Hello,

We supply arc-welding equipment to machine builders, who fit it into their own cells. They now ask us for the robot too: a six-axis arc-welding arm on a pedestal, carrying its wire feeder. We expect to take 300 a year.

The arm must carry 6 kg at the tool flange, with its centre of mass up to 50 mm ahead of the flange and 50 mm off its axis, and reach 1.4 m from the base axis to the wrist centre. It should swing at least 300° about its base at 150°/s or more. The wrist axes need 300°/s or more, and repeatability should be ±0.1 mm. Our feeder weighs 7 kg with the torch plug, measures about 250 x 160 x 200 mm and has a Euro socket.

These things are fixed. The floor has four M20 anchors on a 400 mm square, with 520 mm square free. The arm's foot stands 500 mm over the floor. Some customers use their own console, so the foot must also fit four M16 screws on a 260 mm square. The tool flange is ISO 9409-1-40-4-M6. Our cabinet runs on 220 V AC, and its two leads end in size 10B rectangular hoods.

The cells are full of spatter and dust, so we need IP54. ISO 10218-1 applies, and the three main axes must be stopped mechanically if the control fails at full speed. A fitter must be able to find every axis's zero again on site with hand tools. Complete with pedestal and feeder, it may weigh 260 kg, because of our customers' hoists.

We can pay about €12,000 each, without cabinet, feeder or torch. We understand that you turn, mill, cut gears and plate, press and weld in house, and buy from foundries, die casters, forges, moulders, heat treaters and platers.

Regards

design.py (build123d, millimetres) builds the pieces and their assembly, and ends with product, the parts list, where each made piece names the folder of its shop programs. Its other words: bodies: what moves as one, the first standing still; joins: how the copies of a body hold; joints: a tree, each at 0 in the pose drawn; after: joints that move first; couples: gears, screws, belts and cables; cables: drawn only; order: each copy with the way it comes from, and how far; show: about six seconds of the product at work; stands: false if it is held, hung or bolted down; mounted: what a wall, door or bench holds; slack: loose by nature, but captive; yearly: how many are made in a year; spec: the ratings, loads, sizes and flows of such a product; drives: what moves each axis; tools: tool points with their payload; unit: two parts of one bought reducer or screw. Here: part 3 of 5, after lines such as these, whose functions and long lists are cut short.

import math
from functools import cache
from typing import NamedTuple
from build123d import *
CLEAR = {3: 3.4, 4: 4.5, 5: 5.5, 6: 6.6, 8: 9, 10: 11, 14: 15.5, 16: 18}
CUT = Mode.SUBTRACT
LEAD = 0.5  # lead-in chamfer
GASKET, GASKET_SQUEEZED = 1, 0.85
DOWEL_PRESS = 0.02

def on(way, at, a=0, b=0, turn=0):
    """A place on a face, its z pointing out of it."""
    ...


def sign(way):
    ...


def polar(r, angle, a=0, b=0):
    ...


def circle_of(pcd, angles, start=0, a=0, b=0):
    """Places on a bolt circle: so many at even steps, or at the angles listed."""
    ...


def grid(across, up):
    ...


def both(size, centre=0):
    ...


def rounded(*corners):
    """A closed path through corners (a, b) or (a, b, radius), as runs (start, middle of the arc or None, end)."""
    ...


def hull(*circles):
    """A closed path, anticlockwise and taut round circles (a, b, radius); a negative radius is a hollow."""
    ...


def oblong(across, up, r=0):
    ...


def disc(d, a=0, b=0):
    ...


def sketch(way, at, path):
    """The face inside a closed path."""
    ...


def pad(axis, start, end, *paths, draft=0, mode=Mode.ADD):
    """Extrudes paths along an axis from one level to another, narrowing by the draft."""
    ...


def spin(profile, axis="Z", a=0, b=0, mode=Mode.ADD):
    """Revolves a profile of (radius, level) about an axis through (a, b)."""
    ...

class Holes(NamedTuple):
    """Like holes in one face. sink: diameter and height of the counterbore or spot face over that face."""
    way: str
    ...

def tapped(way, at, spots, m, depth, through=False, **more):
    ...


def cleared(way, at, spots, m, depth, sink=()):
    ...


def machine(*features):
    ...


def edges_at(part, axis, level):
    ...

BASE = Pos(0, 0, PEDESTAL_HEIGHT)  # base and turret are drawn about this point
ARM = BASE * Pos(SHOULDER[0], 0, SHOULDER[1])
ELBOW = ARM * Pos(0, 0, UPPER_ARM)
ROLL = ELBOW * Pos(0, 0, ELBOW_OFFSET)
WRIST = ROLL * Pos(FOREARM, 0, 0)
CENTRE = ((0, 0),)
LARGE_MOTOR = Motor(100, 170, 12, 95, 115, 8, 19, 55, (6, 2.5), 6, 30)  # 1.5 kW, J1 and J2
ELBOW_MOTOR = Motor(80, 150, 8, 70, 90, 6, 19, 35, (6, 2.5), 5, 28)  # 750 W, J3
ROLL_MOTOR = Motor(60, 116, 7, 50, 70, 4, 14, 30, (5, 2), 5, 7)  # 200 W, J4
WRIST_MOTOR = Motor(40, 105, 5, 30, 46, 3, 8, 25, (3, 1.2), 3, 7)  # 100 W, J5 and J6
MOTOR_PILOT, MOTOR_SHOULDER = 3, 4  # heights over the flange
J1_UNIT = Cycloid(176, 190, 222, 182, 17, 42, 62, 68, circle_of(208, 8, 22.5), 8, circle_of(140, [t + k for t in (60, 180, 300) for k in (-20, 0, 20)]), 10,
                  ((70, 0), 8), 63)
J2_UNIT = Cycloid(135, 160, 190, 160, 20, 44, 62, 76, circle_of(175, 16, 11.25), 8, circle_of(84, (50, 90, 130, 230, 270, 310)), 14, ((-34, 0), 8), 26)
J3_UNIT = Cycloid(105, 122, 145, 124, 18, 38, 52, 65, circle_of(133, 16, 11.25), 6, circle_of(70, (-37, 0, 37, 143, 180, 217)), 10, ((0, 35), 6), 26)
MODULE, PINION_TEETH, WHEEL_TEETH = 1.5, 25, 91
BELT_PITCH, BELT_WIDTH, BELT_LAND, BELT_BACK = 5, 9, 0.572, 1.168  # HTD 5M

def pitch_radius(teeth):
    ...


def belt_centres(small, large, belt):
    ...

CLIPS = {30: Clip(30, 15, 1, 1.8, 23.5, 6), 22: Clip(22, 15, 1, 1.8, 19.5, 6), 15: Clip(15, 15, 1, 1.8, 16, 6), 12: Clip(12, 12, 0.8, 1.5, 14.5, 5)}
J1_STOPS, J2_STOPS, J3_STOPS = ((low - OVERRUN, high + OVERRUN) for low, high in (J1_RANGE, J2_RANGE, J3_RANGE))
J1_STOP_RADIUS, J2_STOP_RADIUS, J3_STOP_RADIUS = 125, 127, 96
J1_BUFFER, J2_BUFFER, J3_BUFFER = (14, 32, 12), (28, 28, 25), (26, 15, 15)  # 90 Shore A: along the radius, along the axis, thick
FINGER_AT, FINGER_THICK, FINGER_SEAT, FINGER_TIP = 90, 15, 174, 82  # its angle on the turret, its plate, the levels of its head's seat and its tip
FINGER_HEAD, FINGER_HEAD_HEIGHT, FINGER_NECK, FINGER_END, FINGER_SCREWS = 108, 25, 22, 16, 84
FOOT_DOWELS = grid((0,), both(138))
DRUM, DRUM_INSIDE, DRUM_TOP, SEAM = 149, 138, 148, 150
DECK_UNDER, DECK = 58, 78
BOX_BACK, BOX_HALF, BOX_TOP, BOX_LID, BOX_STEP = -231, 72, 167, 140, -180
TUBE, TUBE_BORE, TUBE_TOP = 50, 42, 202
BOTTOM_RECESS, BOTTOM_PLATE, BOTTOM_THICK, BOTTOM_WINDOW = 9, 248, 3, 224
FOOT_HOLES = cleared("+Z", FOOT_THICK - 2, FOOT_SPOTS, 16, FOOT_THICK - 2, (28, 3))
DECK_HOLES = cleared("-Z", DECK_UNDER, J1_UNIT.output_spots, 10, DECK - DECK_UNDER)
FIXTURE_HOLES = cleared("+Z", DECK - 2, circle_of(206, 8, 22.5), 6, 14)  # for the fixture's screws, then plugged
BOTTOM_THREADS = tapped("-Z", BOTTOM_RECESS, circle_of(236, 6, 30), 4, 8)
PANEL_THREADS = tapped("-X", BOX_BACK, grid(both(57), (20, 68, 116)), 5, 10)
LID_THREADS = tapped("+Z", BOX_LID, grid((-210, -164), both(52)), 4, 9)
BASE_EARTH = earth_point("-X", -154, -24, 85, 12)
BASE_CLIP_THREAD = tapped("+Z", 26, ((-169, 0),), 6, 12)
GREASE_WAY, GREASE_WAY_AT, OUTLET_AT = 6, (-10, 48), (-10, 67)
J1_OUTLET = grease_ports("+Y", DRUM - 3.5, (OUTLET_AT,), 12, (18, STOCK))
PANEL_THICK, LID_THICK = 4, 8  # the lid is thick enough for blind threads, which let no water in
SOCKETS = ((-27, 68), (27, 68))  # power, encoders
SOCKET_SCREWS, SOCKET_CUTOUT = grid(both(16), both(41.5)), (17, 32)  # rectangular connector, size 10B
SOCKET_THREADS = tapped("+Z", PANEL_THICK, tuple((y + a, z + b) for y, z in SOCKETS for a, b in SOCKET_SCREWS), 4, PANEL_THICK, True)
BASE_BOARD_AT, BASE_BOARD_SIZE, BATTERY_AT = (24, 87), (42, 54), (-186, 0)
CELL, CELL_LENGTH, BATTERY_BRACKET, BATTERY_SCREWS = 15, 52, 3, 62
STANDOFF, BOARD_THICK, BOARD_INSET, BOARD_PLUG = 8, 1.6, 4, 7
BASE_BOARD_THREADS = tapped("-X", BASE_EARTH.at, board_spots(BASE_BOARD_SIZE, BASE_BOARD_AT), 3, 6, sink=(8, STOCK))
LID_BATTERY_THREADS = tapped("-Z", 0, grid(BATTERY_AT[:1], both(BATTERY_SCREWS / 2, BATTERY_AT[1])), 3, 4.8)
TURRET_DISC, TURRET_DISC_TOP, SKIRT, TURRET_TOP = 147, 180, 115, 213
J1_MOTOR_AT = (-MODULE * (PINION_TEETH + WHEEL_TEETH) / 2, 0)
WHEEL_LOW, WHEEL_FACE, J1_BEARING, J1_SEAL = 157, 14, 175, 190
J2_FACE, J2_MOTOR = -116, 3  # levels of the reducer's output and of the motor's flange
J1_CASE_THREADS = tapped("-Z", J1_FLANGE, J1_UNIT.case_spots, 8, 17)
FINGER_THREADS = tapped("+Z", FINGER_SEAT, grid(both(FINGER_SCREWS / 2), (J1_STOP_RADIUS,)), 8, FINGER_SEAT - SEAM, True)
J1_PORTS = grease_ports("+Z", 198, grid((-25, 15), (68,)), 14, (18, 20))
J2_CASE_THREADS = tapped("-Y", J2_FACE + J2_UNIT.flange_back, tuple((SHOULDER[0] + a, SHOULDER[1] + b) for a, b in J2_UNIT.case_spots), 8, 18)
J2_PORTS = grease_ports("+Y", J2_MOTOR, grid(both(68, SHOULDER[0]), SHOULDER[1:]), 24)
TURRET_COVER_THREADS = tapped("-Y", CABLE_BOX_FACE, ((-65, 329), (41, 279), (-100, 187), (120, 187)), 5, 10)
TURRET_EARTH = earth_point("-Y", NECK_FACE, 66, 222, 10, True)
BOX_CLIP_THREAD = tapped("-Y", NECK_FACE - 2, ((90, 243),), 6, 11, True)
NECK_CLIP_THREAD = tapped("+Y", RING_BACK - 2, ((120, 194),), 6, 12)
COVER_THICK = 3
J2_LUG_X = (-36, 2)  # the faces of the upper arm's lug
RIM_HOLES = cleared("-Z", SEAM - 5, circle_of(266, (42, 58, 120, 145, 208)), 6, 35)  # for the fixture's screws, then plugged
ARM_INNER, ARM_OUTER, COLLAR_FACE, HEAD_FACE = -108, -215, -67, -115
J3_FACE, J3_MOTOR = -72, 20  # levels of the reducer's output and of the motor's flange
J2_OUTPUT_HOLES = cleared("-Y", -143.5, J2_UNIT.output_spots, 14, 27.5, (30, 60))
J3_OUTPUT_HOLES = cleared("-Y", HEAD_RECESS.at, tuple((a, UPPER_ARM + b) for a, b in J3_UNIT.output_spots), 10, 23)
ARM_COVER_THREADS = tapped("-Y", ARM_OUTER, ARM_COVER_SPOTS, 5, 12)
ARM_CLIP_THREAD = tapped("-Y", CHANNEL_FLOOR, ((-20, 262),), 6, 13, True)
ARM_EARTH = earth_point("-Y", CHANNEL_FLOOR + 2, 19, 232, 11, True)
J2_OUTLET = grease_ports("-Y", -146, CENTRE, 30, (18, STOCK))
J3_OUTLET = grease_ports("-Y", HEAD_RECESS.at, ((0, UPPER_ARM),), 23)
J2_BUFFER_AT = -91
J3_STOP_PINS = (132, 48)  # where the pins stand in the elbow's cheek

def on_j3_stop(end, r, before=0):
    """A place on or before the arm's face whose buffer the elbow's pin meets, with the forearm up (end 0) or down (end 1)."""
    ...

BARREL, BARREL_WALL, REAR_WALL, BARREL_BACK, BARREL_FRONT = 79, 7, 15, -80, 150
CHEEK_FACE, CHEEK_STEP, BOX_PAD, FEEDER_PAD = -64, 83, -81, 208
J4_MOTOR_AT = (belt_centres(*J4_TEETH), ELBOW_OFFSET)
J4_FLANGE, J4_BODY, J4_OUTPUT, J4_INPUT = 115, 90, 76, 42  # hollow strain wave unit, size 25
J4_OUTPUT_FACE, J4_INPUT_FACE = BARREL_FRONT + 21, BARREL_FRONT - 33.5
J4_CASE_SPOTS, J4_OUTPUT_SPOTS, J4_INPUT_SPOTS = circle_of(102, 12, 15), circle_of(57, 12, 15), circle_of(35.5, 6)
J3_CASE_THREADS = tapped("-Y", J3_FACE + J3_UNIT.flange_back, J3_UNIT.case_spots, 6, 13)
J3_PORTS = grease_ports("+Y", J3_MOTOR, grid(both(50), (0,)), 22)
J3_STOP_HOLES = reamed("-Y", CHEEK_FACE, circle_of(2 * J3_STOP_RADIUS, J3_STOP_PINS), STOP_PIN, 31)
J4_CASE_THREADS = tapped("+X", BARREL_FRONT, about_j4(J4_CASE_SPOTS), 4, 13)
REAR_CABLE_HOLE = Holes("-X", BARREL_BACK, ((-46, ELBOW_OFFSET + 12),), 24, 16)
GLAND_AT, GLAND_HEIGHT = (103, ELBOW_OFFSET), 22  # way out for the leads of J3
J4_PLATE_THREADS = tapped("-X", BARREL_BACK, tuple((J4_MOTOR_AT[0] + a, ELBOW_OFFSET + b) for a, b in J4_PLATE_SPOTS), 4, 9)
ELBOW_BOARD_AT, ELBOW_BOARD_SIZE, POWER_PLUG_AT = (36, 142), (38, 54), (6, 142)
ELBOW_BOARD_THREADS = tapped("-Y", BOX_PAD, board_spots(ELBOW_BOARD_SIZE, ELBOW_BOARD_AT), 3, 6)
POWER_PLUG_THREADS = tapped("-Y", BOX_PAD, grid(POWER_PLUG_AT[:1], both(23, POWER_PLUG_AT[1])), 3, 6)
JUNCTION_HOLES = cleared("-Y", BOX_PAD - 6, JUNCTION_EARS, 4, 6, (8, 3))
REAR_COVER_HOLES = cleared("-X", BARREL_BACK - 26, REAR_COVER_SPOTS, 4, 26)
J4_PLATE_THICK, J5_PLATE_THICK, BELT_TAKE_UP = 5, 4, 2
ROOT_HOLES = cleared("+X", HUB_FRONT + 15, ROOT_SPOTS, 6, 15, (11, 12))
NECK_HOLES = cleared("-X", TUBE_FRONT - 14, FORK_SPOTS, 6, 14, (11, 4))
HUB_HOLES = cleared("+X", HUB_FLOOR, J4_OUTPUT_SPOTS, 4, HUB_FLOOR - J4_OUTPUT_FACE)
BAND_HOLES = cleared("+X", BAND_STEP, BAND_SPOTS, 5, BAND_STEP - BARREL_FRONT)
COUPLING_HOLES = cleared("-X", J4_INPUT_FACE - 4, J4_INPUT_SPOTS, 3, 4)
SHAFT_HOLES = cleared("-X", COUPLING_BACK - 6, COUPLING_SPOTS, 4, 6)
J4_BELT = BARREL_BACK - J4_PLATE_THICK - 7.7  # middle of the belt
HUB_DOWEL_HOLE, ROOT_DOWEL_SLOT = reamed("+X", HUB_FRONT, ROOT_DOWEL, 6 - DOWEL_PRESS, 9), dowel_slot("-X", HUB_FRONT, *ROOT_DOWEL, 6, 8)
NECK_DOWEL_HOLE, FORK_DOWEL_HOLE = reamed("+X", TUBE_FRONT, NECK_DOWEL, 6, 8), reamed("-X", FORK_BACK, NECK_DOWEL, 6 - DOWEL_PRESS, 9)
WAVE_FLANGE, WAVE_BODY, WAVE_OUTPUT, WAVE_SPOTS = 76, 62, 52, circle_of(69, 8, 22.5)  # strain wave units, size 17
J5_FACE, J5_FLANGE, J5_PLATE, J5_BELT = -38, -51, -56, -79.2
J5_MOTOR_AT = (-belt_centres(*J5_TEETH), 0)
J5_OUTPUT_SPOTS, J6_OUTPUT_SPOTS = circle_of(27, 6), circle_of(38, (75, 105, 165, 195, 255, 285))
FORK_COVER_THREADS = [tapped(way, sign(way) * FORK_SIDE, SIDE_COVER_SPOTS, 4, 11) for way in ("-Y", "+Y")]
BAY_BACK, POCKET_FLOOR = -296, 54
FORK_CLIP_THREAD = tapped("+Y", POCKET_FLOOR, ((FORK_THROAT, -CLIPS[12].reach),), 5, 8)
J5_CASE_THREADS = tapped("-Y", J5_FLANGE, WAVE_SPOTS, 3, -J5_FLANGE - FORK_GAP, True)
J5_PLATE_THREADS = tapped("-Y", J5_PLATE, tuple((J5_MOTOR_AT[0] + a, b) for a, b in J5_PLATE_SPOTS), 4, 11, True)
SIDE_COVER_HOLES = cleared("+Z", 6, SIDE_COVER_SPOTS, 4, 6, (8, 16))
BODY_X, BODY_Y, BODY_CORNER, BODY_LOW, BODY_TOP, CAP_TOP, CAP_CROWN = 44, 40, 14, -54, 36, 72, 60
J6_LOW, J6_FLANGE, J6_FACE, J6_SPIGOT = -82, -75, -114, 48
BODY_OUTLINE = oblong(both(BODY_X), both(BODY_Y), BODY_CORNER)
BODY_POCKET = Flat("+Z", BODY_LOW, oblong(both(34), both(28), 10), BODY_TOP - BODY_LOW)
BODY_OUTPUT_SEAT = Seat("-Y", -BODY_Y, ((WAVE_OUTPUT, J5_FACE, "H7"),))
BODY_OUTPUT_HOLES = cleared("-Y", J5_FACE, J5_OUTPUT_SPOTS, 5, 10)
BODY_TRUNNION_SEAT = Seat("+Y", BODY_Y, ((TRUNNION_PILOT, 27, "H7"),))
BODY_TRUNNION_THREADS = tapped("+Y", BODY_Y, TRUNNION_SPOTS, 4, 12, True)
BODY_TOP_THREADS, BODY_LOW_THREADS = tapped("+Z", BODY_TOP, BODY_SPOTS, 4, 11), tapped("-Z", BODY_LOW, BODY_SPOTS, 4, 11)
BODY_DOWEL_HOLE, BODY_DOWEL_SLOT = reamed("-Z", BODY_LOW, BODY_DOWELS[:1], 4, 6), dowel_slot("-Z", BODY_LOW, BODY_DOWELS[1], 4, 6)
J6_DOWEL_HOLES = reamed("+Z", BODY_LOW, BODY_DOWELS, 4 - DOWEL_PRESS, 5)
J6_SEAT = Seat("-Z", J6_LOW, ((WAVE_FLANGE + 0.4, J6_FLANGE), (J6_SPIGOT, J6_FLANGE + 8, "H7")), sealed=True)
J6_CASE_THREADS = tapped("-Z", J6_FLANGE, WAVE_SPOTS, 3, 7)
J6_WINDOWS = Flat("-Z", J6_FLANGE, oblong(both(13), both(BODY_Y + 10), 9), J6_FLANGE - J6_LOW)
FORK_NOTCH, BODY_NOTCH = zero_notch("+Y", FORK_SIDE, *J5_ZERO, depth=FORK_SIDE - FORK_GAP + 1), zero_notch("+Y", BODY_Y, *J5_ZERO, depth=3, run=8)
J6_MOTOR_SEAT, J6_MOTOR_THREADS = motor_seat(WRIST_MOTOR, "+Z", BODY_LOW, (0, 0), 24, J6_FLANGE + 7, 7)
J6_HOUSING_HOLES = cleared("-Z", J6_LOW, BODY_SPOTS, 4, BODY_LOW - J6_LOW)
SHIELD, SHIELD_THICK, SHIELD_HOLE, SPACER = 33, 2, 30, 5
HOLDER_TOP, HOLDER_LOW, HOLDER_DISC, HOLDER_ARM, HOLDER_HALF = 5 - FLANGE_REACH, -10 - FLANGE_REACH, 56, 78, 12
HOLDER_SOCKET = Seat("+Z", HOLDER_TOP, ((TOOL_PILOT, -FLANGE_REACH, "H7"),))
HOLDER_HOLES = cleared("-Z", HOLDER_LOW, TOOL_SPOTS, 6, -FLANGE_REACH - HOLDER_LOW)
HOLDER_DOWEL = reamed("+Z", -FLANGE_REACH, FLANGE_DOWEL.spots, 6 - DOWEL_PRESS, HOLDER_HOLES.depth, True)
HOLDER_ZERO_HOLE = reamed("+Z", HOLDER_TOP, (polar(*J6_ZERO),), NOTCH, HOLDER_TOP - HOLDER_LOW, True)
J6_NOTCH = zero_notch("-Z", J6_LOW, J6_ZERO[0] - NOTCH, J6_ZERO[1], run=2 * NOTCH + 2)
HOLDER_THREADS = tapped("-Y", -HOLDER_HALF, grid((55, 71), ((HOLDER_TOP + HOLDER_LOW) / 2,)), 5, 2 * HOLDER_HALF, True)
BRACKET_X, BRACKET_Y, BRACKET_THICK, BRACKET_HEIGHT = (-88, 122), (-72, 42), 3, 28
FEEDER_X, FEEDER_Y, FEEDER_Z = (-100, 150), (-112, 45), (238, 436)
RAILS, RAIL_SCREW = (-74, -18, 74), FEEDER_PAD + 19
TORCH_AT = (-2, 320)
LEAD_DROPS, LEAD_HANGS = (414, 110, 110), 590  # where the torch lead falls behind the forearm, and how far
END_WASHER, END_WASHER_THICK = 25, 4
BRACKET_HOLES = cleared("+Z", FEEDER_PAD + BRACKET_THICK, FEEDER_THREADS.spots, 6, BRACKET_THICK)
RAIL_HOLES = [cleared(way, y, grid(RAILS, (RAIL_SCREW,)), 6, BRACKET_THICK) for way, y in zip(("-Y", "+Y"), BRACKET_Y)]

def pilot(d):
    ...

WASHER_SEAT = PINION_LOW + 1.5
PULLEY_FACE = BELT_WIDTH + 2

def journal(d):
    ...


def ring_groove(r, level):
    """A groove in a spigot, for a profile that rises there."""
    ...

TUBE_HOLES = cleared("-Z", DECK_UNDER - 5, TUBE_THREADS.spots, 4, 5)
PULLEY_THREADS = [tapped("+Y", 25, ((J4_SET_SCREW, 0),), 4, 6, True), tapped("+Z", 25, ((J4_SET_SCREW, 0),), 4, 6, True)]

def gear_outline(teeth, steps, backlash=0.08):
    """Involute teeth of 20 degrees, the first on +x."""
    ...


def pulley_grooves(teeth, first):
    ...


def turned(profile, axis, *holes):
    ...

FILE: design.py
# ---------------------------------------------------------------- milled pieces
def make_wrist_body():
    with BuildPart() as body:
        pad("Z", BODY_LOW, BODY_TOP, BODY_OUTLINE)
        machine(BODY_POCKET, BODY_TOP_THREADS, BODY_LOW_THREADS, BODY_DOWEL_HOLE, BODY_DOWEL_SLOT, BODY_OUTPUT_SEAT, BODY_OUTPUT_HOLES,
                BODY_TRUNNION_SEAT, BODY_TRUNNION_THREADS, BODY_NOTCH)
    return body.part


def make_j6_housing():
    with BuildPart() as housing:
        pad("Z", J6_LOW, BODY_LOW, BODY_OUTLINE)
        machine(J6_SEAT, J6_WINDOWS, J6_NOTCH, J6_CASE_THREADS, J6_HOUSING_HOLES, J6_MOTOR_SEAT, J6_MOTOR_THREADS, J6_DOWEL_HOLES)
    return housing.part


def holder_outline(grow=0):
    tip, neck = HOLDER_HALF - 3, HOLDER_HALF + 10
    return hull((0, 0, HOLDER_DISC / 2 + grow), (36, -neck, grow - 10), (HOLDER_ARM - 3, -tip, 3 + grow), (HOLDER_ARM - 3, tip, 3 + grow),
                (36, neck, grow - 10))


def make_torch_holder():
    with BuildPart() as holder:
        pad("Z", HOLDER_LOW, HOLDER_TOP, holder_outline())
        machine(HOLDER_SOCKET, HOLDER_HOLES, HOLDER_DOWEL, HOLDER_ZERO_HOLE, HOLDER_THREADS)
    return holder.part


# ---------------------------------------------------------------- bought units and standard parts
HEADS = {3: (5.5, 2.5), 4: (7, 3), 5: (8.5, 4), 6: (10, 5), 8: (13, 6), 10: (16, 8), 12: (18, 10), 14: (21, 12), 16: (24, 14)}  # diameter, key
WASHERS = {10: (10.5, 20, 2), 14: (15, 28, 2.5)}  # ISO 7089, 300 HV: bore, diameter, thickness
SEALING_RING, LUG_THICK, LUG_BARREL, LUG_LENGTH = 1, 1.7, 4.8, 10
LUG_BEND = Pos(5.5, 0, 0) * Rot(0, -30, 0)  # a ring terminal's barrel is bent up from its ring
GAP = 0.1  # between the parts of a unit


def hexagon(across):
    return rounded(*circle_of(across / math.cos(math.pi / 6), 6))


@cache
def make_screw(m, length):
    head, key = HEADS[m]
    with BuildPart() as screw:
        spin([(0, -length), (m / 2, -length, min(0.12 * m, 0.6)), (m / 2, 0), (head / 2, 0), (head / 2, m, m / 12), (0, m)])
        pad("Z", m, 0.45 * m, hexagon(key), mode=CUT)
    return screw.part


@cache
def make_button_screw(length):
    with BuildPart() as screw:  # M5
        spin([(0, -length), (2.5, -length, 0.6), (2.5, 0), (4.75, 0), (4.75, 0.4), (4.3, 1.1), (3.3, 2.1), (1.9, 2.75), (0, 2.75)])
        pad("Z", 2.75, 1.1, hexagon(3), mode=CUT)
    return screw.part


@cache
def make_set_screw(length):
    with BuildPart() as screw:  # M4
        spin([(0, -length), (2, -length, 0.48), (2, 0), (0, 0)])
        pad("Z", 0, -0.39 * length, hexagon(2), mode=CUT)
    return screw.part


@cache
def make_washer(m):
    bore, d, thick = WASHERS[m]
    return turned([(bore / 2, 0), (d / 2, 0), (d / 2, thick), (bore / 2, thick)], "Z")


@cache
def make_dowel(d, length):
    return turned([(0, 0), (d / 2, 0, d / 10), (d / 2, length, d / 10), (0, length)], "Z")


@cache
def make_o_ring(bore, cord):
    with BuildPart() as ring:
        Torus((bore + cord) / 2, cord / 2)
    return ring.part


GROMMET_LIP, GROMMET_GRIP = 1.8, 9
# Place and diameter of the leads in the conduit, along J4 and along J5
TRUNKS = {"power trunk": (-4.2, 0, 10), "signal trunk": (5.2, 0, 6.5)}
WRIST_LEAD = 4.5
ROLL_LEADS, TRUNNION_LEADS = ([(*p, WRIST_LEAD) for p in spots] for spots in (grid(both(3), both(3)), grid(both(3.5), (0,))))


def make_grommet(bore, leads, squeeze=0.3):
    """Its lip lies on z = 0. One that grips leads is split, so that it goes round them with their plugs on."""
    r = bore / 2 + squeeze
    with BuildPart() as grommet:
        spin([(0, -GROMMET_GRIP), (r, -GROMMET_GRIP, squeeze + LEAD), (r, 0), (bore / 2 + GROMMET_LIP, 0), (bore / 2 + GROMMET_LIP, GROMMET_LIP, LEAD), (0, GROMMET_LIP)])
        pad("Z", -GROMMET_GRIP, GROMMET_LIP, *(disc(d, x, y) for x, y, d in leads), mode=CUT)
    return grommet.part


def make_open_grommet(bore):
    return make_grommet(bore, [(0, 0, bore - 3)])


def make_shield_grommet():
    bore, groove, rim, lip = 12, SHIELD_HOLE / 2, 18.5, 2.2
    return turned([(bore, -lip, LEAD), (rim, -lip, LEAD), (rim, 0), (groove, 0), (groove, SHIELD_THICK), (rim, SHIELD_THICK), (rim, SHIELD_THICK + lip, LEAD),
                   (bore, SHIELD_THICK + lip, LEAD)], "Z")


@cache
def make_spacer():
    return turned([(2.15, 0), (4, 0, 0.2), (4, SPACER, 0.2), (2.15, SPACER)], "Z")


@cache
def make_clip(size):
    c = CLIPS[size]
    with BuildPart() as clip:  # band and liner in one
        pad("Z", 0, 2 * c.band, oblong((-c.width / 2, c.reach), both(c.width / 2), 0.4 * c.width))
        pad("Y", -c.width / 2 - 1, c.width / 2 + 1, hull((c.reach, c.height, c.height), (c.width / 2 + 1.5, 1.5, 1.5)))
        pad("Y", -c.width, c.width, disc(c.d, c.reach, c.height), mode=CUT)
        pad("Z", 0, 2 * c.band, disc(c.screw + 0.4), mode=CUT)
    return clip.part


@cache
def make_hole_plug():
    return turned([(0, -7), (3.8, -7, 1), (3.8, 0), (5, 0), (5, 1.5, LEAD), (0, 1.5)], "Z")


def make_cable_gland():
    with BuildPart() as gland:
        spin([(0, -8), (10, -8, 0.8), (10, 0), (11, 0), (11, GLAND_HEIGHT, 2.5), (0, GLAND_HEIGHT)])
        pad("Z", 0, 5, hexagon(24))
        pad("Z", 9, GLAND_HEIGHT - 5, hexagon(24))
        pad("Z", -8, GLAND_HEIGHT, disc(13.5), mode=CUT)
    return gland.part


@cache
def make_grease_plug():
    with BuildPart() as plug:
        spin([(0, -8), (5, -8, 0.6), (5, 0), (7, 0), (7, 3, 0.4), (0, 3)])
        pad("Z", 3, -2, hexagon(5), mode=CUT)
    return plug.part


@cache
def make_sealing_ring():
    return turned([(5.1, 0), (7, 0), (7, SEALING_RING), (5.1, SEALING_RING)], "Z")


@cache
def make_ring_terminal():
    with BuildPart() as barrel:
        pad("Z", 0, LUG_THICK, oblong((0, 3.5), both(1.5)))
        pad("X", 2.5, LUG_LENGTH, disc(LUG_BARREL, 0, LUG_BARREL / 2 - GAP))
        pad("X", 4, LUG_LENGTH, disc(3.1, 0, LUG_BARREL / 2 - GAP), mode=CUT)
    with BuildPart() as terminal:
        pad("Z", 0, LUG_THICK, disc(8.5), oblong((0, LUG_BEND.position.X), both(2.4)))
        add(LUG_BEND * barrel.part)
        pad("Z", 0, LUG_THICK, disc(5.3), mode=CUT)
    return terminal.part


@cache
def make_standoff():
    with BuildPart() as standoff:
        pad("Z", 0, STANDOFF, hexagon(5.5))
        pad("Z", 0, -4, disc(3))
        pad("Z", STANDOFF, 2, disc(3), mode=CUT)
    return standoff.part


def make_shaft_seal(d, outer, width):
    r, h = d / 2, (outer - d) / 2
    case = [(0.93, 0), (1, 0.1), (1, 0.9), (0.93, 1), (0.76, 1), (0.72, 0.95), (0.72, 0.28)]
    lip = [(0.3, 0.28), (0.25, 0.42), (0.41, 0.6), (0.36, 0.88), (0.23, 0.95), (0, 0.72), (0.205, 0.28), (0.22, 0)]
    return turned([*((r + a * h, b * width) for a, b in case), *((r + a * width, b * width) for a, b in lip)], "Z")


@cache
def make_bearing(d, outer, width):
    """Outer ring, inner ring, and the balls in their cage."""
    pitch, ball, parts = (d + outer) / 4, (outer - d) / 4, []
    for inside, outside in ((pitch + 0.3 * ball, outer / 2), (d / 2, pitch - 0.3 * ball)):
        with BuildPart() as ring:
            spin([(inside, 0, 0.3), (outside, 0, 0.3), (outside, width, 0.3), (inside, width, 0.3)])
            with Locations((0, 0, width / 2)):
                Torus(pitch, 0.52 * ball, mode=CUT)
        parts.append(ring.part)
    with BuildPart() as balls:
        spin([(pitch - 0.17 * ball, width / 2 - 0.2 * ball), (pitch + 0.17 * ball, width / 2 - 0.2 * ball), (pitch + 0.17 * ball, width / 2 + 0.6 * ball),
              (pitch - 0.17 * ball, width / 2 + 0.6 * ball)])
        with Locations((0, 0, width / 2)), PolarLocations(pitch, 24):
            Sphere(ball / 2)
    return (*parts, balls.part)


def plugs_of(m):
    """Where the power lead (with the brake's pair) and the encoder lead meet a motor."""
    side = 0 if m.plug > 10 else 7
    return (m.frame / 2 + m.plug, -side, -0.55 * m.length), (0.39 * m.frame + m.plug if m.plug > 10 else m.frame / 2 + m.plug, side, -0.9 * m.length)


@cache
def make_motor_case(m):
    half, corner, brake, cap = m.frame / 2, m.pcd / 2 - HEADS[m.screw][0] / 2 - 1, -0.64 * m.length, -0.8 * m.length
    flat = corner * math.sqrt(2) - half
    body = rounded(*(p for k in range(4) for p in (polar(math.hypot(half, flat), 90 * k + s * math.degrees(math.atan2(flat, half))) for s in (-1, 1))))
    with BuildPart() as case:
        pad("Z", 0, -m.flange, oblong(both(half), both(half), m.frame / 16))
        pad("Z", -m.flange, brake + 0.5, body)  # stator
        pad("Z", brake + 0.5, brake, disc(0.8 * m.frame))
        pad("Z", brake, cap, body)  # brake
        spin([(0, cap), (0.39 * m.frame, cap), (0.39 * m.frame, -m.length, m.frame / 20), (0, -m.length)])  # encoder
        spin([(0, 0), (pilot(m.pilot), 0), (pilot(m.pilot), MOTOR_PILOT, LEAD), (0, MOTOR_PILOT)])
        for (x, y, z), d in zip(plugs_of(m), (0.28 * m.frame, 0.21 * m.frame)):
            pad("X", 0.3 * m.frame, x, disc(d, y, z) if m.plug > 10 else oblong(both(5, y), both(8, z), 1))
        if m.plug > 10:  # groove of the O-ring
            spin([(m.pilot / 2 - 6.35, 1.5), (m.pilot / 2 - 3.65, 1.5), (m.pilot / 2 - 3.65, MOTOR_PILOT), (m.pilot / 2 - 6.35, MOTOR_PILOT)], mode=CUT)
        spin(rotor_profile(m, GAP), mode=CUT)
        machine(cleared("+Z", 0, circle_of(m.pcd, 4, 45), m.screw, m.flange))
    return case.part


def rotor_profile(m, grow=0):
    neck, magnets, brake = m.shaft / 2 + 2.5 + grow, 0.25 * m.frame + grow, 0.3 * m.frame + grow
    rows = [(neck, MOTOR_SHOULDER), (neck, -0.14 * m.length + grow), (magnets, -0.14 * m.length + grow), (magnets, -0.52 * m.length - grow),
            (neck, -0.52 * m.length - grow),
            (neck, -0.7 * m.length + grow), (brake, -0.7 * m.length + grow), (brake, -0.73 * m.length - grow), (neck, -0.73 * m.length - grow),
            (neck, -0.9 * m.length - grow)]
    return [(0, MOTOR_SHOULDER), *rows, (0, rows[-1][1])]


def shaft_thread(m):
    return tapped("+Z", m.shaft_length, CENTRE, m.end_screw, 2.7 * m.end_screw, True)


@cache
def make_motor_rotor(m):
    with BuildPart() as rotor:
        spin(rotor_profile(m))
        spin([(0, MOTOR_SHOULDER), (m.shaft / 2, MOTOR_SHOULDER), (m.shaft / 2, m.shaft_length, LEAD), (0, m.shaft_length)])
        pad("Z", MOTOR_SHOULDER + 5, m.shaft_length - 2, oblong((0, m.shaft / 2 + m.key[1]), both(m.key[0] / 2 - 0.01)))  # parallel key
        machine(shaft_thread(m))
    return rotor.part


def keyway(d, key):
    return oblong((0, d / 2 + key[1] + 0.3), both(key[0] / 2))


def race(r, top, low):
    """A ridge on a falling profile, where a unit's main bearing holds its output."""
    return [(r, top), (r + 1.5, top - 1.5), (r + 1.5, low + 1.5), (r, low)]


def make_cycloid_case(u):
    inside, back = u.output / 2 - 5 + GAP, 5 + GAP - u.length
    step = 6 if u.length - u.spigot_back > 8 else 2
    tail = [(u.spigot / 2 - step, back), (u.spigot / 2 - step, -u.spigot_back)]
    profile = [(inside, -10), (inside, back), *tail, (pilot(u.spigot), -u.spigot_back, 1), *ring_groove(pilot(u.spigot), 6 - u.spigot_back),
               (pilot(u.spigot), -u.flange_back),
               (u.flange / 2, -u.flange_back, LEAD), (u.flange / 2, -u.flange_front, LEAD), (u.nose / 2, -u.flange_front), (u.nose / 2, -10, LEAD)]
    return turned(profile, "Z", cleared("+Z", -u.flange_front, u.case_spots, u.case_screw, u.flange_back - u.flange_front))


def face_rings(u):
    """Bores of the O-rings inside and outside the output's screws."""
    return u.inner_ring, u.output - 9


def output_threads(u):
    return tapped("+Z", 0, u.output_spots, u.output_screw, 2 * u.output_screw, True)


def output_dowel(u):
    return Holes("+Z", 0, u.dowel[:1], u.dowel[1] - DOWEL_PRESS, u.dowel[1] + 2)


def make_cycloid_output(u, bore, mouth, mouth_level, *ways):
    """The carrier, with a bore for the input gear or the cable tube."""
    r, core = pilot(u.output), u.output / 2 - 5
    groove = [(ring / 2 + out, level) for ring in face_rings(u) for out, level in ((-0.35, 0), (-0.35, -1.6), (2.35, -1.6), (2.35, 0))]
    profile = [(bore / 2, 0, LEAD), *groove, (r, 0, LEAD), (r, GAP - 10), (core, GAP - 10), (core, 5 - u.length), (r, 5 - u.length), (r, -u.length, LEAD),
               (mouth / 2, -u.length, LEAD), (mouth / 2, mouth_level), (bore / 2, mouth_level)]
    return turned(profile, "Z", output_threads(u), output_dowel(u), *ways)


def make_centre_gear():
    with BuildPart() as gear:
        pad("Z", WHEEL_LOW, WHEEL_LOW + WHEEL_FACE, gear_outline(WHEEL_TEETH, 2, 0.1))
        spin([(0, DECK + 45), (36.5, DECK + 45, LEAD), (36.5, WHEEL_LOW + 1), (32.5, WHEEL_LOW + 1), (32.5, J1_BEARING), (journal(60), J1_BEARING),
              (journal(60), J1_BEARING + 10, LEAD), (0, J1_BEARING + 10)])
        pad("Z", DECK, TURRET_TOP, disc(TUBE + 3), mode=CUT)
    return gear.part


def make_input_gear(m, hub, shank, tip):
    """Keyed on the motor's shaft, and drawn from its flange; the teeth inside the reducer are left plain."""
    with BuildPart() as gear:
        spin([(m.shaft / 2, MOTOR_SHOULDER, LEAD), (hub / 2, MOTOR_SHOULDER, LEAD), (hub / 2, m.shaft_length + 6, 1), (shank / 2, m.shaft_length + 6),
              (shank / 2, tip, LEAD), (CLEAR[m.end_screw] / 2, tip),
              (CLEAR[m.end_screw] / 2, m.shaft_length + 1), (m.shaft / 2, m.shaft_length + 1)])
        pad("Z", MOTOR_SHOULDER, m.shaft_length, keyway(m.shaft, m.key), mode=CUT)
    return gear.part


J1_GREASE_WAY = Holes("+Z", 0, ((GREASE_WAY_AT[0], -GREASE_WAY_AT[1]),), GREASE_WAY, J1_UNIT.length)
J2_GEAR_TIP, J3_GEAR_TIP, J6_CAM_TIP = 105, 80, 28.5
J4_OUTPUT_THREADS, J4_INPUT_THREADS = tapped("+Z", 0, J4_OUTPUT_SPOTS, 4, 7, True), tapped("-Z", J4_INPUT_FACE - J4_OUTPUT_FACE, J4_INPUT_SPOTS, 3, 5, True)
J5_OUTPUT_THREADS, J6_OUTPUT_THREADS = tapped("+Z", 0, J5_OUTPUT_SPOTS, 5, 8, True), tapped("+Z", 0, J6_OUTPUT_SPOTS, 4, 8, True)


def make_j4_reducer():
    """Housing, output and hollow input shaft, from the output face."""
    out, body, low = pilot(J4_OUTPUT), pilot(J4_BODY), J4_INPUT_FACE - J4_OUTPUT_FACE
    housing = [(out + GAP, -3), *race(out + GAP, -6, -14), (out + GAP, -19), (17.6, -19), (17.6, -48.5), (body, -48.5, 0.8), (body, -21), (J4_FLANGE / 2, -21),
               (J4_FLANGE / 2, -12, LEAD), (body, -12), (body, -3, 0.8)]
    output = [(17.6, 0), (out, 0, LEAD), *race(out, -6, -14), (out, GAP - 19), (17.6, GAP - 19)]
    shaft = [(14.5, -1), (17.5, -1), (17.5, -48.6), (pilot(J4_INPUT), -48.6), (pilot(J4_INPUT), low, LEAD), (14.5, low)]
    return turned(housing, "Z", cleared("+Z", -12, J4_CASE_SPOTS, 4, 9)), turned(output, "Z", J4_OUTPUT_THREADS), turned(shaft, "Z", J4_INPUT_THREADS)


J5_SHAFT, J5_KEY = 10, (3, 1.2)


def make_j5_reducer():
    out, body, flange = pilot(WAVE_OUTPUT), pilot(WAVE_BODY), J5_FLANGE - J5_FACE
    housing = [(out + GAP, -3), *race(out + GAP, -5, -11), (out + GAP, -14), (20.1, -14), (20.1, -24), (J5_SHAFT / 2 + GAP, -24), (J5_SHAFT / 2 + GAP, -28),
               (body, -28, 0.8), (body, flange - 7),
               (WAVE_FLANGE / 2, flange - 7), (WAVE_FLANGE / 2, flange), (body, flange), (body, -3, 0.8)]
    with BuildPart() as shaft:
        spin([(0, -14), (20, -14), (20, GAP - 24), (J5_SHAFT / 2, GAP - 24), (J5_SHAFT / 2, -46, LEAD), (0, -46)])
        pad("Z", -36, -45, oblong((0, J5_SHAFT / 2 + J5_KEY[1]), both(J5_KEY[0] / 2 - 0.01)))
    return turned(housing, "Z", cleared("+Z", flange, WAVE_SPOTS, 3, 7)), turned([(0, 0), (out, 0, LEAD), *race(out, -5, -11), (out, GAP - 14), (0, GAP - 14)],
                                                                                 "Z", J5_OUTPUT_THREADS), shaft.part


def make_j6_reducer():
    """Housing and output from the output face; the wave generator from the motor's flange."""
    out, body, flange, m = pilot(WAVE_OUTPUT), WAVE_BODY / 2, J6_FACE - J6_FLANGE, WRIST_MOTOR
    housing = [(out + GAP, -3), *race(out + GAP, -6, -14), (out + GAP, -18), (21, -18), (21, flange - 7), (pilot(J6_SPIGOT), flange - 7, LEAD),
               *ring_groove(pilot(J6_SPIGOT), flange - 3.5), (pilot(J6_SPIGOT), flange),
               (WAVE_FLANGE / 2, flange), (WAVE_FLANGE / 2, flange + 7), (body, flange + 7), (body, -3, 0.8)]
    output = [(0, 0), (out, 0, LEAD), *race(out, -6, -14), (out, GAP - 18), (20.9, GAP - 18), (20.9, -43), (20.1, -43), (20.1, -18), (0, -18)]
    with BuildPart() as cam:
        spin([(m.shaft / 2, MOTOR_SHOULDER), (9, MOTOR_SHOULDER), (9, 18), (20, 18), (20, 26, LEAD), (9, 26), (9, J6_CAM_TIP), (1.7, J6_CAM_TIP),
              (1.7, m.shaft_length + 0.5), (m.shaft / 2, m.shaft_length + 0.5)])
        pad("Z", MOTOR_SHOULDER, m.shaft_length, keyway(m.shaft, m.key), mode=CUT)
    return turned(housing, "Z", cleared("+Z", flange + 7, WAVE_SPOTS, 3, 7)), turned(output, "Z", J6_OUTPUT_THREADS), cam.part


PULLEY_HUB, PULLEY_FLANGE = 6, 1.2
PULLEY_MIDDLE = PULLEY_HUB + PULLEY_FLANGE + PULLEY_FACE / 2


def pulley_thread(bore):
    return tapped("-X", -bore / 2 - 6, ((0, PULLEY_HUB / 2),), 4, 6.5, True)


def make_stock_pulley(teeth, bore, key, first):
    """Flanged 5M pulley, its hub's end on z = 0, with a keyway and a set screw across from it."""
    tip, low = pitch_radius(teeth) - BELT_LAND, PULLEY_HUB + PULLEY_FLANGE
    with BuildPart() as pulley:
        pad("Z", low, low + PULLEY_FACE, disc(2 * tip))
        pad("Z", low, low + PULLEY_FACE, *pulley_grooves(teeth, first), mode=CUT)
        pad("Z", PULLEY_HUB, low, disc(2 * tip + 5))
        pad("Z", low + PULLEY_FACE, low + PULLEY_FACE + PULLEY_FLANGE, disc(2 * tip + 5))
        pad("Z", 0, PULLEY_HUB, disc(bore + 12))
        pad("Z", 0, 30, disc(bore), keyway(bore, key), mode=CUT)
        machine(pulley_thread(bore))
    return pulley.part


def make_belt(small, large, teeth):
    """The motor's pulley at the origin, the driven one on +x."""
    r1, r2, c = pitch_radius(small), pitch_radius(large), belt_centres(small, large, teeth)
    a = math.asin((r1 - r2) / c)
    run, wrap = c * math.cos(a), r2 * (math.pi - 2 * a)

    def along(s, h):
        if s < run:
            return (r1 + h) * math.sin(a) + s * math.cos(a), (r1 + h) * math.cos(a) - s * math.sin(a)
        if s < run + wrap:
            return polar(r2 + h, math.degrees(math.pi / 2 - a - (s - run) / r2), c)
        if s < 2 * run + wrap:
            return c + (r2 + h) * math.sin(a) - (s - run - wrap) * math.cos(a), -(r2 + h) * math.cos(a) - (s - run - wrap) * math.sin(a)
        return polar(r1 + h, math.degrees(a - math.pi / 2 - (s - 2 * run - wrap) / r1))

    tooth = ((-1.8, 0), (-1.3, 1.3), (-0.58, 1.94), (0.58, 1.94), (1.3, 1.3), (1.8, 0))
    with BuildPart() as belt:
        pad("Z", -BELT_WIDTH / 2, BELT_WIDTH / 2, hull((0, 0, r1 + BELT_BACK), (c, 0, r2 + BELT_BACK)))
        pad("Z", -BELT_WIDTH / 2, BELT_WIDTH / 2, rounded(*(along((k + 0.5) * BELT_PITCH + u, -BELT_LAND - h) for k in range(teeth) for u, h in tooth)),
            mode=CUT)
    return belt.part


SOCKET_HEIGHT, HOOD_TOP, SOCKET_FLANGE = 24, 88, oblong(both(21.5), both(46.5), 4)
# Two coding pins stand in each socket, so that neither hood enters the other's socket, either way round
POWER_CODE, SIGNAL_CODE = grid(both(13.5), (28.5,)), grid((13.5,), both(28.5))


@cache
def make_socket_gasket():
    with BuildPart() as gasket:
        pad("Z", 0, GASKET, SOCKET_FLANGE)
        pad("Z", 0, GASKET, oblong(*map(both, SOCKET_CUTOUT), 3), *(disc(CLEAR[4], *p) for p in SOCKET_SCREWS), mode=CUT)
    return gasket.part

def make_connector(code):
    """Bulkhead housing with its insert and lever, and the hood with its gland."""
    with BuildPart() as socket:
        pad("Z", 0, 4, SOCKET_FLANGE)
        pad("Z", 4, SOCKET_HEIGHT, oblong(both(21), both(36.5), 5))
        pad("Z", 0, -14, oblong(both(15), both(28.5), 2))
        pad("Z", SOCKET_HEIGHT, SOCKET_HEIGHT - 12, oblong(both(17), both(32.5), 3), mode=CUT)
        pad("Z", SOCKET_HEIGHT - 12, SOCKET_HEIGHT - 1, *(disc(4, *p) for p in code))
        for side in (1, -1):
            pad("X", side * 21, side * 23.5, hull((-16, 13, 5), (16, 13, 5), (22, 34, 4), (-22, 34, 4)))  # locking lever
        machine(cleared("+Z", 4, SOCKET_SCREWS, 4, 4))
    with BuildPart() as hood:
        pad("Z", SOCKET_HEIGHT, HOOD_TOP - 18, oblong(both(20.8), both(36.5), 5), draft=2)
        fillet(edges_at(hood, "Z", HOOD_TOP - 18), 3)
        pad("Z", SOCKET_HEIGHT, SOCKET_HEIGHT - 11, oblong(both(16.9), both(32.4), 3))
        pad("Z", SOCKET_HEIGHT - 11, SOCKET_HEIGHT, *(disc(4.4, *p) for p in code), mode=CUT)
        spin([(0, HOOD_TOP - 18), (14, HOOD_TOP - 18), (14, HOOD_TOP - 6), (10, HOOD_TOP), (0, HOOD_TOP)])
    return socket.part, hood.part


POWER_PLUG_HEIGHT = 24


def make_power_plug():
    with BuildPart() as plug:
        pad("Z", 0, 3, oblong(both(8), both(27), 3))
        pad("Z", 3, POWER_PLUG_HEIGHT, oblong(both(8), both(19), 1.5))
        machine(cleared("+Z", 3, grid((0,), both(23)), 3, 3))
    return plug.part


def make_battery_pack():
    with BuildPart() as pack:
        pad("Z", 0, BATTERY_BRACKET, oblong(both(CELL + 1), both(BATTERY_SCREWS / 2 + 5), 3))
        pad("Y", *both(CELL_LENGTH / 2), hull(*((x, BATTERY_BRACKET + CELL / 2 - GAP, CELL / 2) for x in both(CELL / 2))))  # two cells in a sleeve
        machine(cleared("+Z", BATTERY_BRACKET, grid((0,), both(BATTERY_SCREWS / 2)), 3, BATTERY_BRACKET))
    return pack.part


CONDUIT, FITTING, FITTING_HEIGHT, FITTING_GRIP, FITTING_FLOOR = 30, 42, 42, 24, 10


def make_conduit_fitting():
    """It grips the conduit near the box; from there its mouth flares, so that the conduit bends over no edge."""
    r, bore, flare = FITTING / 2, CONDUIT / 2, FITTING_HEIGHT - FITTING_GRIP
    mouth = [(bore + 3 * (k / 3) ** 2, FITTING_GRIP + flare * k / 3) for k in (3, 2, 1, 0)]
    return turned([(13, -8), (16, -8, 0.8), (16, 0), (18.5, 0), (18.5, 3), (r, 3, LEAD), (r, 13), (r - 0.7, 14), (r, 15), (r, FITTING_HEIGHT, 1.5), *mouth,
                   (bore, FITTING_FLOOR), (13, FITTING_FLOOR)], "Z")


RAIL_THREADS = [tapped(way, y + (BRACKET_THICK if way == "-Y" else -BRACKET_THICK), RAIL_HOLES[0].spots, 6, 12, True)
                for way, y in zip(("-Y", "+Y"), BRACKET_Y)]
CASE_THREADS = tapped("-Y", FEEDER_Y[0], grid((-55, 94), (FEEDER_Z[0] + 9,)), 5, 12, True)
FRONT_THREADS = tapped("+X", FEEDER_X[1], grid((-75, 30), (FEEDER_Z[0] + 9,)), 5, 12, True)
TORCH_SOCKET_THREADS = tapped("+X", FEEDER_X[1] + 4, circle_of(65, 3, 90, *TORCH_AT), 5, 12, True)
FEEDER_PORTS = {"gas": (-62, 254), "weld": (-30, 262), "control": (10, 256), "wire": (-2, 320)}  # on its back
GAS_THREAD, NIPPLE_LENGTH = tapped("-X", FEEDER_X[0] - 12, (FEEDER_PORTS["gas"],), 12, 10, True, fine=1), 44


def make_wire_feeder():
    (back, front), (near, far), (low, top) = FEEDER_X, FEEDER_Y, FEEDER_Z
    with BuildPart() as feeder:
        pad("X", back, front, rounded((near, low, 4), (far, low, 4), (far, top - 28, 4), (far - 28, top, 4), (near + 28, top, 4), (near, top - 28, 4)))
        chamfer(edges_at(feeder, "X", back) + edges_at(feeder, "X", front), 1.5)
        hoods = [sketch("-Y", near, oblong(both(29, x), both(6, z))) for x, z in grid((-55, 25, 105), (268, 288, 367, 388))]
        extrude(hoods, 5, taper=40)  # louvres
        pad("Y", near - 6, near + 3, *(oblong(both(24, x), (z - 7, z - 1.5)) for x, z in grid((-55, 25, 105), (268, 288, 367, 388))), mode=CUT)
        pad("X", front, front + 4, oblong((-24, 26), (366, 416), 4))  # inching panel
        pad("X", front, front - 2, *(oblong((-52, 20), both(1.5, z)) for z in range(250, 290, 8)), mode=CUT)  # vents
        spin([(0, front), (39, front), (39, front + 4, 1), (27, front + 4), (27, front + 8, 2), (16.5, front + 8), (16.5, front + 22), (0, front + 22)], "X",
             *TORCH_AT)  # Euro torch socket
        for (y, z), d, length in zip(FEEDER_PORTS.values(), (17, 22, 20, 16), (12, 16, 16, 16)):
            pad("X", back, back - length, disc(d, y, z))
        pad("Z", low, FEEDER_PAD + BRACKET_THICK + 4, *(oblong(both(11, x), (RAIL_THREADS[0].at, RAIL_THREADS[1].at)) for x in RAILS))  # insulating feet
        machine(*RAIL_THREADS, CASE_THREADS, FRONT_THREADS, TORCH_SOCKET_THREADS, GAS_THREAD)
    return feeder.part


def make_gas_nipple():
    """Union nut, hose tail and the hose's crimped ring."""
    with BuildPart() as nipple:
        spin([(0, -8), (6, -8, LEAD), (6, 0), (6.5, 0), (6.5, NIPPLE_LENGTH - 9), (8, NIPPLE_LENGTH - 9, LEAD), (8, NIPPLE_LENGTH, LEAD), (0, NIPPLE_LENGTH)])
        pad("Z", 0, 10, hexagon(17))
        pad("Z", 14, 29, hexagon(17))
        pad("Z", -8, NIPPLE_LENGTH, disc(5), mode=CUT)
    return nipple.part


def make_torch_plug():
    """The Euro plug's nut, its grip and its ribbed end cap, from the socket's shoulder."""
    nut = turned([(16.5, 0), (24, 0, 2), (24, 32), (22.5, 34), (22.5, 60), (14, 60), (14, 14), (16.5, 14)], "Z")
    with BuildPart() as grip:
        pad("Z", 60, 165, rounded(*((*p, 6) for p in circle_of(52, 8, 22.5))), draft=2.2)
        pad("Z", 15, 60, disc(27.8))
    with BuildPart() as cap:
        spin([(0, 165), (20, 165), (19, 192, 3), (0, 192)])
        pad("Z", 168, 192, *(disc(4, *p) for p in circle_of(41, 12, 15)), mode=CUT)
    return nut, grip.part, cap.part


def make_torch():
    """Spring guard, brass body, neck and gas nozzle, from the end of the lead down."""
    guard = [(0, 0), *((r, -6 * k - down) for k in range(15) for r, down in ((10.5, 0), (12.5, 2), (12.5, 4))), (10.5, -90), (0, -90)]
    body = [(0, -90), (8, -90), (8, -120), (11.5, -120, 1), (11.5, -160, 1), (9, -160), (9, -180), (0, -180)]
    neck = [(0, -180), (7.5, -180), (7.5, -278), (9.5, -282), (9.5, -293), (0, -293)]
    nozzle = [(0, -293), (10.5, -293, 0.5), (10.5, -355), (8.5, -377), (7, -377), (8, -335), (3, -335), (3, -372, 1), (0, -372)]
    return [turned(profile, "Z") for profile in (guard, body, neck, nozzle)]


# ---------------------------------------------------------------- where the units sit
J1_AT, J1_MOTOR = BASE * on("-Z", DECK), BASE * on("-Z", TURRET_TOP, *J1_MOTOR_AT)
J2_AT, J2_MOTOR_AT = ARM * on("-Y", J2_FACE), ARM * on("-Y", J2_MOTOR, turn=-90)
J3_AT, J3_MOTOR_AT = ELBOW * on("-Y", J3_FACE), ELBOW * on("-Y", J3_MOTOR, turn=-90)
J4_AT, J4_PLATE_AT = ROLL * on("+X", J4_OUTPUT_FACE), ELBOW * on("-X", BARREL_BACK, *J4_MOTOR_AT, turn=180)
J4_MOTOR = J4_PLATE_AT * Rot(0, 0, 90)
J4_PULLEY_AT = J4_MOTOR * Pos(0, 0, BARREL_BACK - J4_BELT + PULLEY_MIDDLE) * Rot(180, 0, 0)
J4_BELT_AT = ELBOW * on("+X", J4_BELT, *J4_MOTOR_AT, turn=180)
J5_AT, J5_PLATE_AT = WRIST * on("+Y", J5_FACE), WRIST * on("-Y", J5_PLATE, *J5_MOTOR_AT)
J5_MOTOR = J5_PLATE_AT * Rot(0, 0, 180)
J5_PULLEY_AT, J5_WHEEL_AT = J5_MOTOR * Pos(0, 0, J5_PLATE - J5_BELT - PULLEY_MIDDLE), WRIST * on("-Y", J5_BELT + PULLEY_MIDDLE)
J6_AT, J6_MOTOR = WRIST * on("-Z", J6_FACE), WRIST * on("-Z", BODY_LOW, turn=-90)
PANEL_AT, LID_AT = BASE * on("-X", BOX_BACK - GASKET_SQUEEZED, turn=180), BASE * Pos(0, 0, BOX_LID + GASKET_SQUEEZED)
SOCKETS_AT = [PANEL_AT * Pos(-y, z, PANEL_THICK + GASKET_SQUEEZED) for y, z in SOCKETS]
BASE_BOARD, ELBOW_BOARD = BASE * on("-X", BASE_BOARD_THREADS.at - STANDOFF, *BASE_BOARD_AT), ELBOW * on("-Y", BOX_PAD - STANDOFF, *ELBOW_BOARD_AT)
TORCH = ELBOW * on("+X", FEEDER_X[1] + 8, *TORCH_AT)
TORCH_HANGS = ELBOW * Pos(*LEAD_DROPS) * Pos(0, 0, -LEAD_HANGS)
JUNCTION_AT, REAR_COVER_AT, CAP_AT = ELBOW * Pos(0, -GASKET_SQUEEZED, 0), ELBOW * Pos(-GASKET_SQUEEZED, 0, 0), WRIST * Pos(0, 0, GASKET_SQUEEZED)
SIDES = ("-Y", "+Y")
FINGER = BASE * on("-Y", J1_STOP_RADIUS + FINGER_THICK / 2)
J1_BUFFERS = [BASE * on(way, sign(way) * FINGER_END / 2, J1_STOP_RADIUS, FINGER_TIP + 1 + J1_BUFFER[1] / 2) for way in ("-X", "+X")]
J2_BUFFERS = [ARM * on(way, x, J2_BUFFER_AT, J2_STOP_RADIUS, turn=90) for way, x in zip(("-X", "+X"), J2_LUG_X)]
J3_BUFFERS = [ARM * on("-Y", COLLAR_FACE - 8, *on_j3_stop(end, J3_STOP_RADIUS), turn=J3_STOP_PINS[end] - J3_STOPS[end]) * Rot(90 - 180 * end, 0, 0) for end in (0, 1)]
LEAD_GROMMETS = [ELBOW * on("-X", BARREL_BACK, *REAR_CABLE_HOLE.spots[0]), WRIST * on("+X", BAY_BACK)]


def at(frame, holes, lift=0):
    return [frame * place for place in holes.places(lift)]


def on_flange(frame, m):
    return at(frame, cleared("-Z", -m.flange, circle_of(m.pcd, 4, 45), m.screw, m.flange))


def in_output(frame, u):
    """A dowel pressed home in a reducer's output."""
    return at(frame, output_dowel(u), -output_dowel(u).depth)


def earthed(name, body, frame, point, turn):
    """A ring terminal, turned toward its lead, and its screw."""
    return {f"{name} lug": ("Ring terminal", body, [at(frame, point)[0] * Rot(0, 0, turn)]), f"{name} earth": ("Screw M5x12", body, at(frame, point, LUG_THICK))}


def clipped(name, size, body, frame, thread, turn):
    """A cable clip, its loop turned toward the cable, and its screw."""
    c = CLIPS[size]
    return {f"{name} clip": (f"Clip {size}", body, [at(frame, thread)[0] * Rot(0, 0, turn)]),
            f"{name} clip screw": ("Screw M6x12" if c.screw == 6 else "Screw M5x8", body, at(frame, thread, 2 * c.band))}


def plugged(name, body, frame, ports):
    return {f"{name} rings": ("Sealing ring", body, at(frame, ports)), f"{name} plugs": ("Grease plug", body, at(frame, ports, SEALING_RING))}


# Small parts by where they serve: piece, body, places.
SMALL = {
    **earthed("base", "base", BASE, BASE_EARTH, 180),
    **earthed("turret", "turret", BASE, TURRET_EARTH, 40),
    **earthed("arm", "upper arm", ARM, ARM_EARTH, -90),
    **clipped("base", 22, "base", BASE, BASE_CLIP_THREAD, -90),
    **clipped("neck", 15, "turret", BASE, NECK_CLIP_THREAD, -70),
    **clipped("box", CONDUIT, "turret", BASE, BOX_CLIP_THREAD, 145),
    **clipped("arm", CONDUIT, "upper arm", ARM, ARM_CLIP_THREAD, 0),
    **clipped("fork", 12, "forearm", WRIST, FORK_CLIP_THREAD, -90),
    **plugged("J1 port", "turret", BASE, J1_PORTS),
    **plugged("J2 port", "turret", BASE, J2_PORTS),
    **plugged("J3 port", "elbow", ELBOW, J3_PORTS),
    **plugged("J1 outlet", "base", BASE, J1_OUTLET),
    **plugged("J2 outlet", "upper arm", ARM, J2_OUTLET),
    **plugged("J3 outlet", "upper arm", ARM, J3_OUTLET),
    "foot dowels": ("Dowel 10x24", "base", [BASE * on("-Z", 10, *p) for p in FOOT_DOWELS]),
    "foot": ("Screw M16x60", "base", at(BASE, FOOT_HOLES)),
    "deck": ("Screw M10x35", "base", at(BASE, DECK_HOLES)),
    "deck plugs": ("Hole plug", "base", [BASE * on("-Z", DECK_UNDER + 4, *p) for p in FIXTURE_HOLES.spots]),
    "tube": ("Screw M4x12", "base", at(BASE, TUBE_HOLES)),
    "bottom": ("Screw M4x10", "base", at(BASE, BOTTOM_THREADS, GASKET_SQUEEZED + BOTTOM_THICK)),
    "panel": ("Screw M5x12", "base", at(BASE, PANEL_THREADS, GASKET_SQUEEZED + PANEL_THICK)),
    "sockets": ("Screw M4x10", "base", at(PANEL_AT, SOCKET_THREADS, GASKET_SQUEEZED + 4)),
    "lid": ("Screw M4x16", "base", at(BASE, LID_THREADS, GASKET_SQUEEZED + LID_THICK)),
    "base posts": ("Standoff", "base", at(BASE, BASE_BOARD_THREADS)),
    "base board": ("Screw M3x6", "base", at(BASE, BASE_BOARD_THREADS, STANDOFF + BOARD_THICK)),
    "battery": ("Screw M3x6", "base", at(LID_AT, LID_BATTERY_THREADS, BATTERY_BRACKET)),
    "J1 dowel": ("Dowel 8x20", "base", in_output(J1_AT, J1_UNIT)),
    "J1 case": ("Screw M8x40", "turret", at(BASE, J1_CASE_THREADS, J1_UNIT.flange_back - J1_UNIT.flange_front)),
    "rim plugs": ("Hole plug", "turret", [BASE * on("-Z", SEAM, *p) for p in RIM_HOLES.spots]),
    "J1 stop": ("Screw M8x40", "turret", at(BASE, FINGER_THREADS, FINGER_HEAD_HEIGHT)),
    "J1 motor": ("Screw M8x25", "turret", on_flange(J1_MOTOR, LARGE_MOTOR)),
    "J1 pinion": ("Screw M6x16", "J1 rotor", [J1_MOTOR * Pos(0, 0, TURRET_TOP - WASHER_SEAT + END_WASHER_THICK)]),
    "J2 case": ("Screw M8x40", "turret", at(BASE, J2_CASE_THREADS, J2_UNIT.flange_back - J2_UNIT.flange_front)),
    "J2 motor": ("Screw M8x25", "turret", on_flange(J2_MOTOR_AT, LARGE_MOTOR)),
    "J2 gear": ("Screw M6x60", "J2 rotor", [J2_MOTOR_AT * Pos(0, 0, J2_GEAR_TIP)]),
    "turret cover": ("Button screw", "turret", at(BASE, TURRET_COVER_THREADS, COVER_THICK)),
    "J2 dowel": ("Dowel 8x20", "upper arm", in_output(J2_AT, J2_UNIT)),
    "J2 washers": ("Washer M14", "upper arm", at(ARM, J2_OUTPUT_HOLES)),
    "J2 output": ("Screw M14x50", "upper arm", at(ARM, J2_OUTPUT_HOLES, WASHERS[14][2])),
    "J3 dowel": ("Dowel 6x16", "upper arm", in_output(J3_AT, J3_UNIT)),
    "J3 washers": ("Washer M10", "upper arm", at(ARM, J3_OUTPUT_HOLES)),
    "J3 output": ("Screw M10x40", "upper arm", at(ARM, J3_OUTPUT_HOLES, WASHERS[10][2])),
    "arm cover": ("Button screw", "upper arm", at(ARM, ARM_COVER_THREADS, COVER_THICK)),
    "J3 case": ("Screw M6x30", "elbow", at(ELBOW, J3_CASE_THREADS, J3_UNIT.flange_back - J3_UNIT.flange_front)),
    "J3 stops": ("Stop pin", "elbow", [place * Rot(0, 0, J3_STOP_PINS[end] + 180 * end)
                                       for end, place in enumerate(at(ELBOW, J3_STOP_HOLES, -J3_STOP_HOLES.depth))]),
    "J3 motor": ("Screw M6x20", "elbow", on_flange(J3_MOTOR_AT, ELBOW_MOTOR)),
    "J3 gear": ("Screw M5x55", "J3 rotor", [J3_MOTOR_AT * Pos(0, 0, J3_GEAR_TIP)]),
    "J4 case": ("Screw M4x20", "elbow", at(ELBOW, J4_CASE_THREADS, 9)),
    "band": ("Screw M5x40", "elbow", at(ROLL, BAND_HOLES)),
    "J4 motor": ("Screw M4x12", "elbow", on_flange(J4_MOTOR, ROLL_MOTOR)),
    "J4 plate": ("Screw M4x12", "elbow", at(ELBOW, J4_PLATE_THREADS, J4_PLATE_THICK)),
    "rear cover": ("Screw M4x35", "elbow", at(REAR_COVER_AT, REAR_COVER_HOLES)),
    "elbow posts": ("Standoff", "elbow", at(ELBOW, ELBOW_BOARD_THREADS)),
    "elbow board": ("Screw M3x6", "elbow", at(ELBOW, ELBOW_BOARD_THREADS, STANDOFF + BOARD_THICK)),
    "power plug": ("Screw M3x8", "elbow", at(ELBOW, POWER_PLUG_THREADS, 3)),
    "junction": ("Screw M4x12", "elbow", at(JUNCTION_AT, JUNCTION_HOLES)),
    "bracket": ("Screw M6x12", "elbow", at(ELBOW, BRACKET_HOLES)),
    "near rail": ("Screw M6x12", "elbow", at(ELBOW, RAIL_HOLES[0])),
    "far rail": ("Screw M6x12", "elbow", at(ELBOW, RAIL_HOLES[1])),
    "feeder case": ("Button screw", "elbow", at(ELBOW, CASE_THREADS)),
    "feeder front": ("Button screw", "elbow", at(ELBOW, FRONT_THREADS) + at(ELBOW, TORCH_SOCKET_THREADS)),
    "J4 input": ("Screw M3x8", "J4 shaft", at(ROLL, COUPLING_HOLES)),
    "J4 shaft": ("Screw M4x16", "J4 shaft", at(ROLL, SHAFT_HOLES)),
    "J4 wheel": ("Set screw M4x6", "J4 shaft", [p for holes in PULLEY_THREADS for p in at(ROLL, holes)]),
    "J4 pulley": ("Set screw M4x6", "J4 rotor", at(J4_PULLEY_AT, pulley_thread(ROLL_MOTOR.shaft))),
    "hub": ("Screw M4x25", "forearm", at(ROLL, HUB_HOLES)),
    "hub dowel": ("Dowel 6x16", "forearm", at(ROLL, HUB_DOWEL_HOLE, -HUB_DOWEL_HOLE.depth)),
    "fork dowel": ("Dowel 6x16", "forearm", at(WRIST, FORK_DOWEL_HOLE, -FORK_DOWEL_HOLE.depth)),
    "root": ("Screw M6x25", "forearm", at(ROLL, ROOT_HOLES)),
    "neck": ("Screw M6x25", "forearm", at(ROLL, NECK_HOLES)),
    "J5 case": ("Screw M3x12", "forearm", at(WRIST, J5_CASE_THREADS, 7)),
    "J5 motor": ("Screw M3x8", "forearm", on_flange(J5_MOTOR, WRIST_MOTOR)),
    "J5 plate": ("Screw M4x12", "forearm", at(WRIST, J5_PLATE_THREADS, J5_PLATE_THICK)),
    "near cover": ("Screw M4x16", "forearm", at(WRIST, FORK_COVER_THREADS[0], GASKET_SQUEEZED + SIDE_COVER_HOLES.at)),
    "far cover": ("Screw M4x16", "forearm", at(WRIST, FORK_COVER_THREADS[1], GASKET_SQUEEZED + SIDE_COVER_HOLES.at)),
    "J5 pulley": ("Set screw M4x6", "J5 rotor", at(J5_PULLEY_AT, pulley_thread(WRIST_MOTOR.shaft))),
    "J5 wheel": ("Set screw M4x6", "J5 input", at(J5_WHEEL_AT, pulley_thread(J5_SHAFT))),
    "J5 output": ("Screw M5x16", "wrist", at(WRIST, cleared("+Y", J5_FACE + BODY_OUTPUT_HOLES.depth, J5_OUTPUT_SPOTS, 5, 0))),
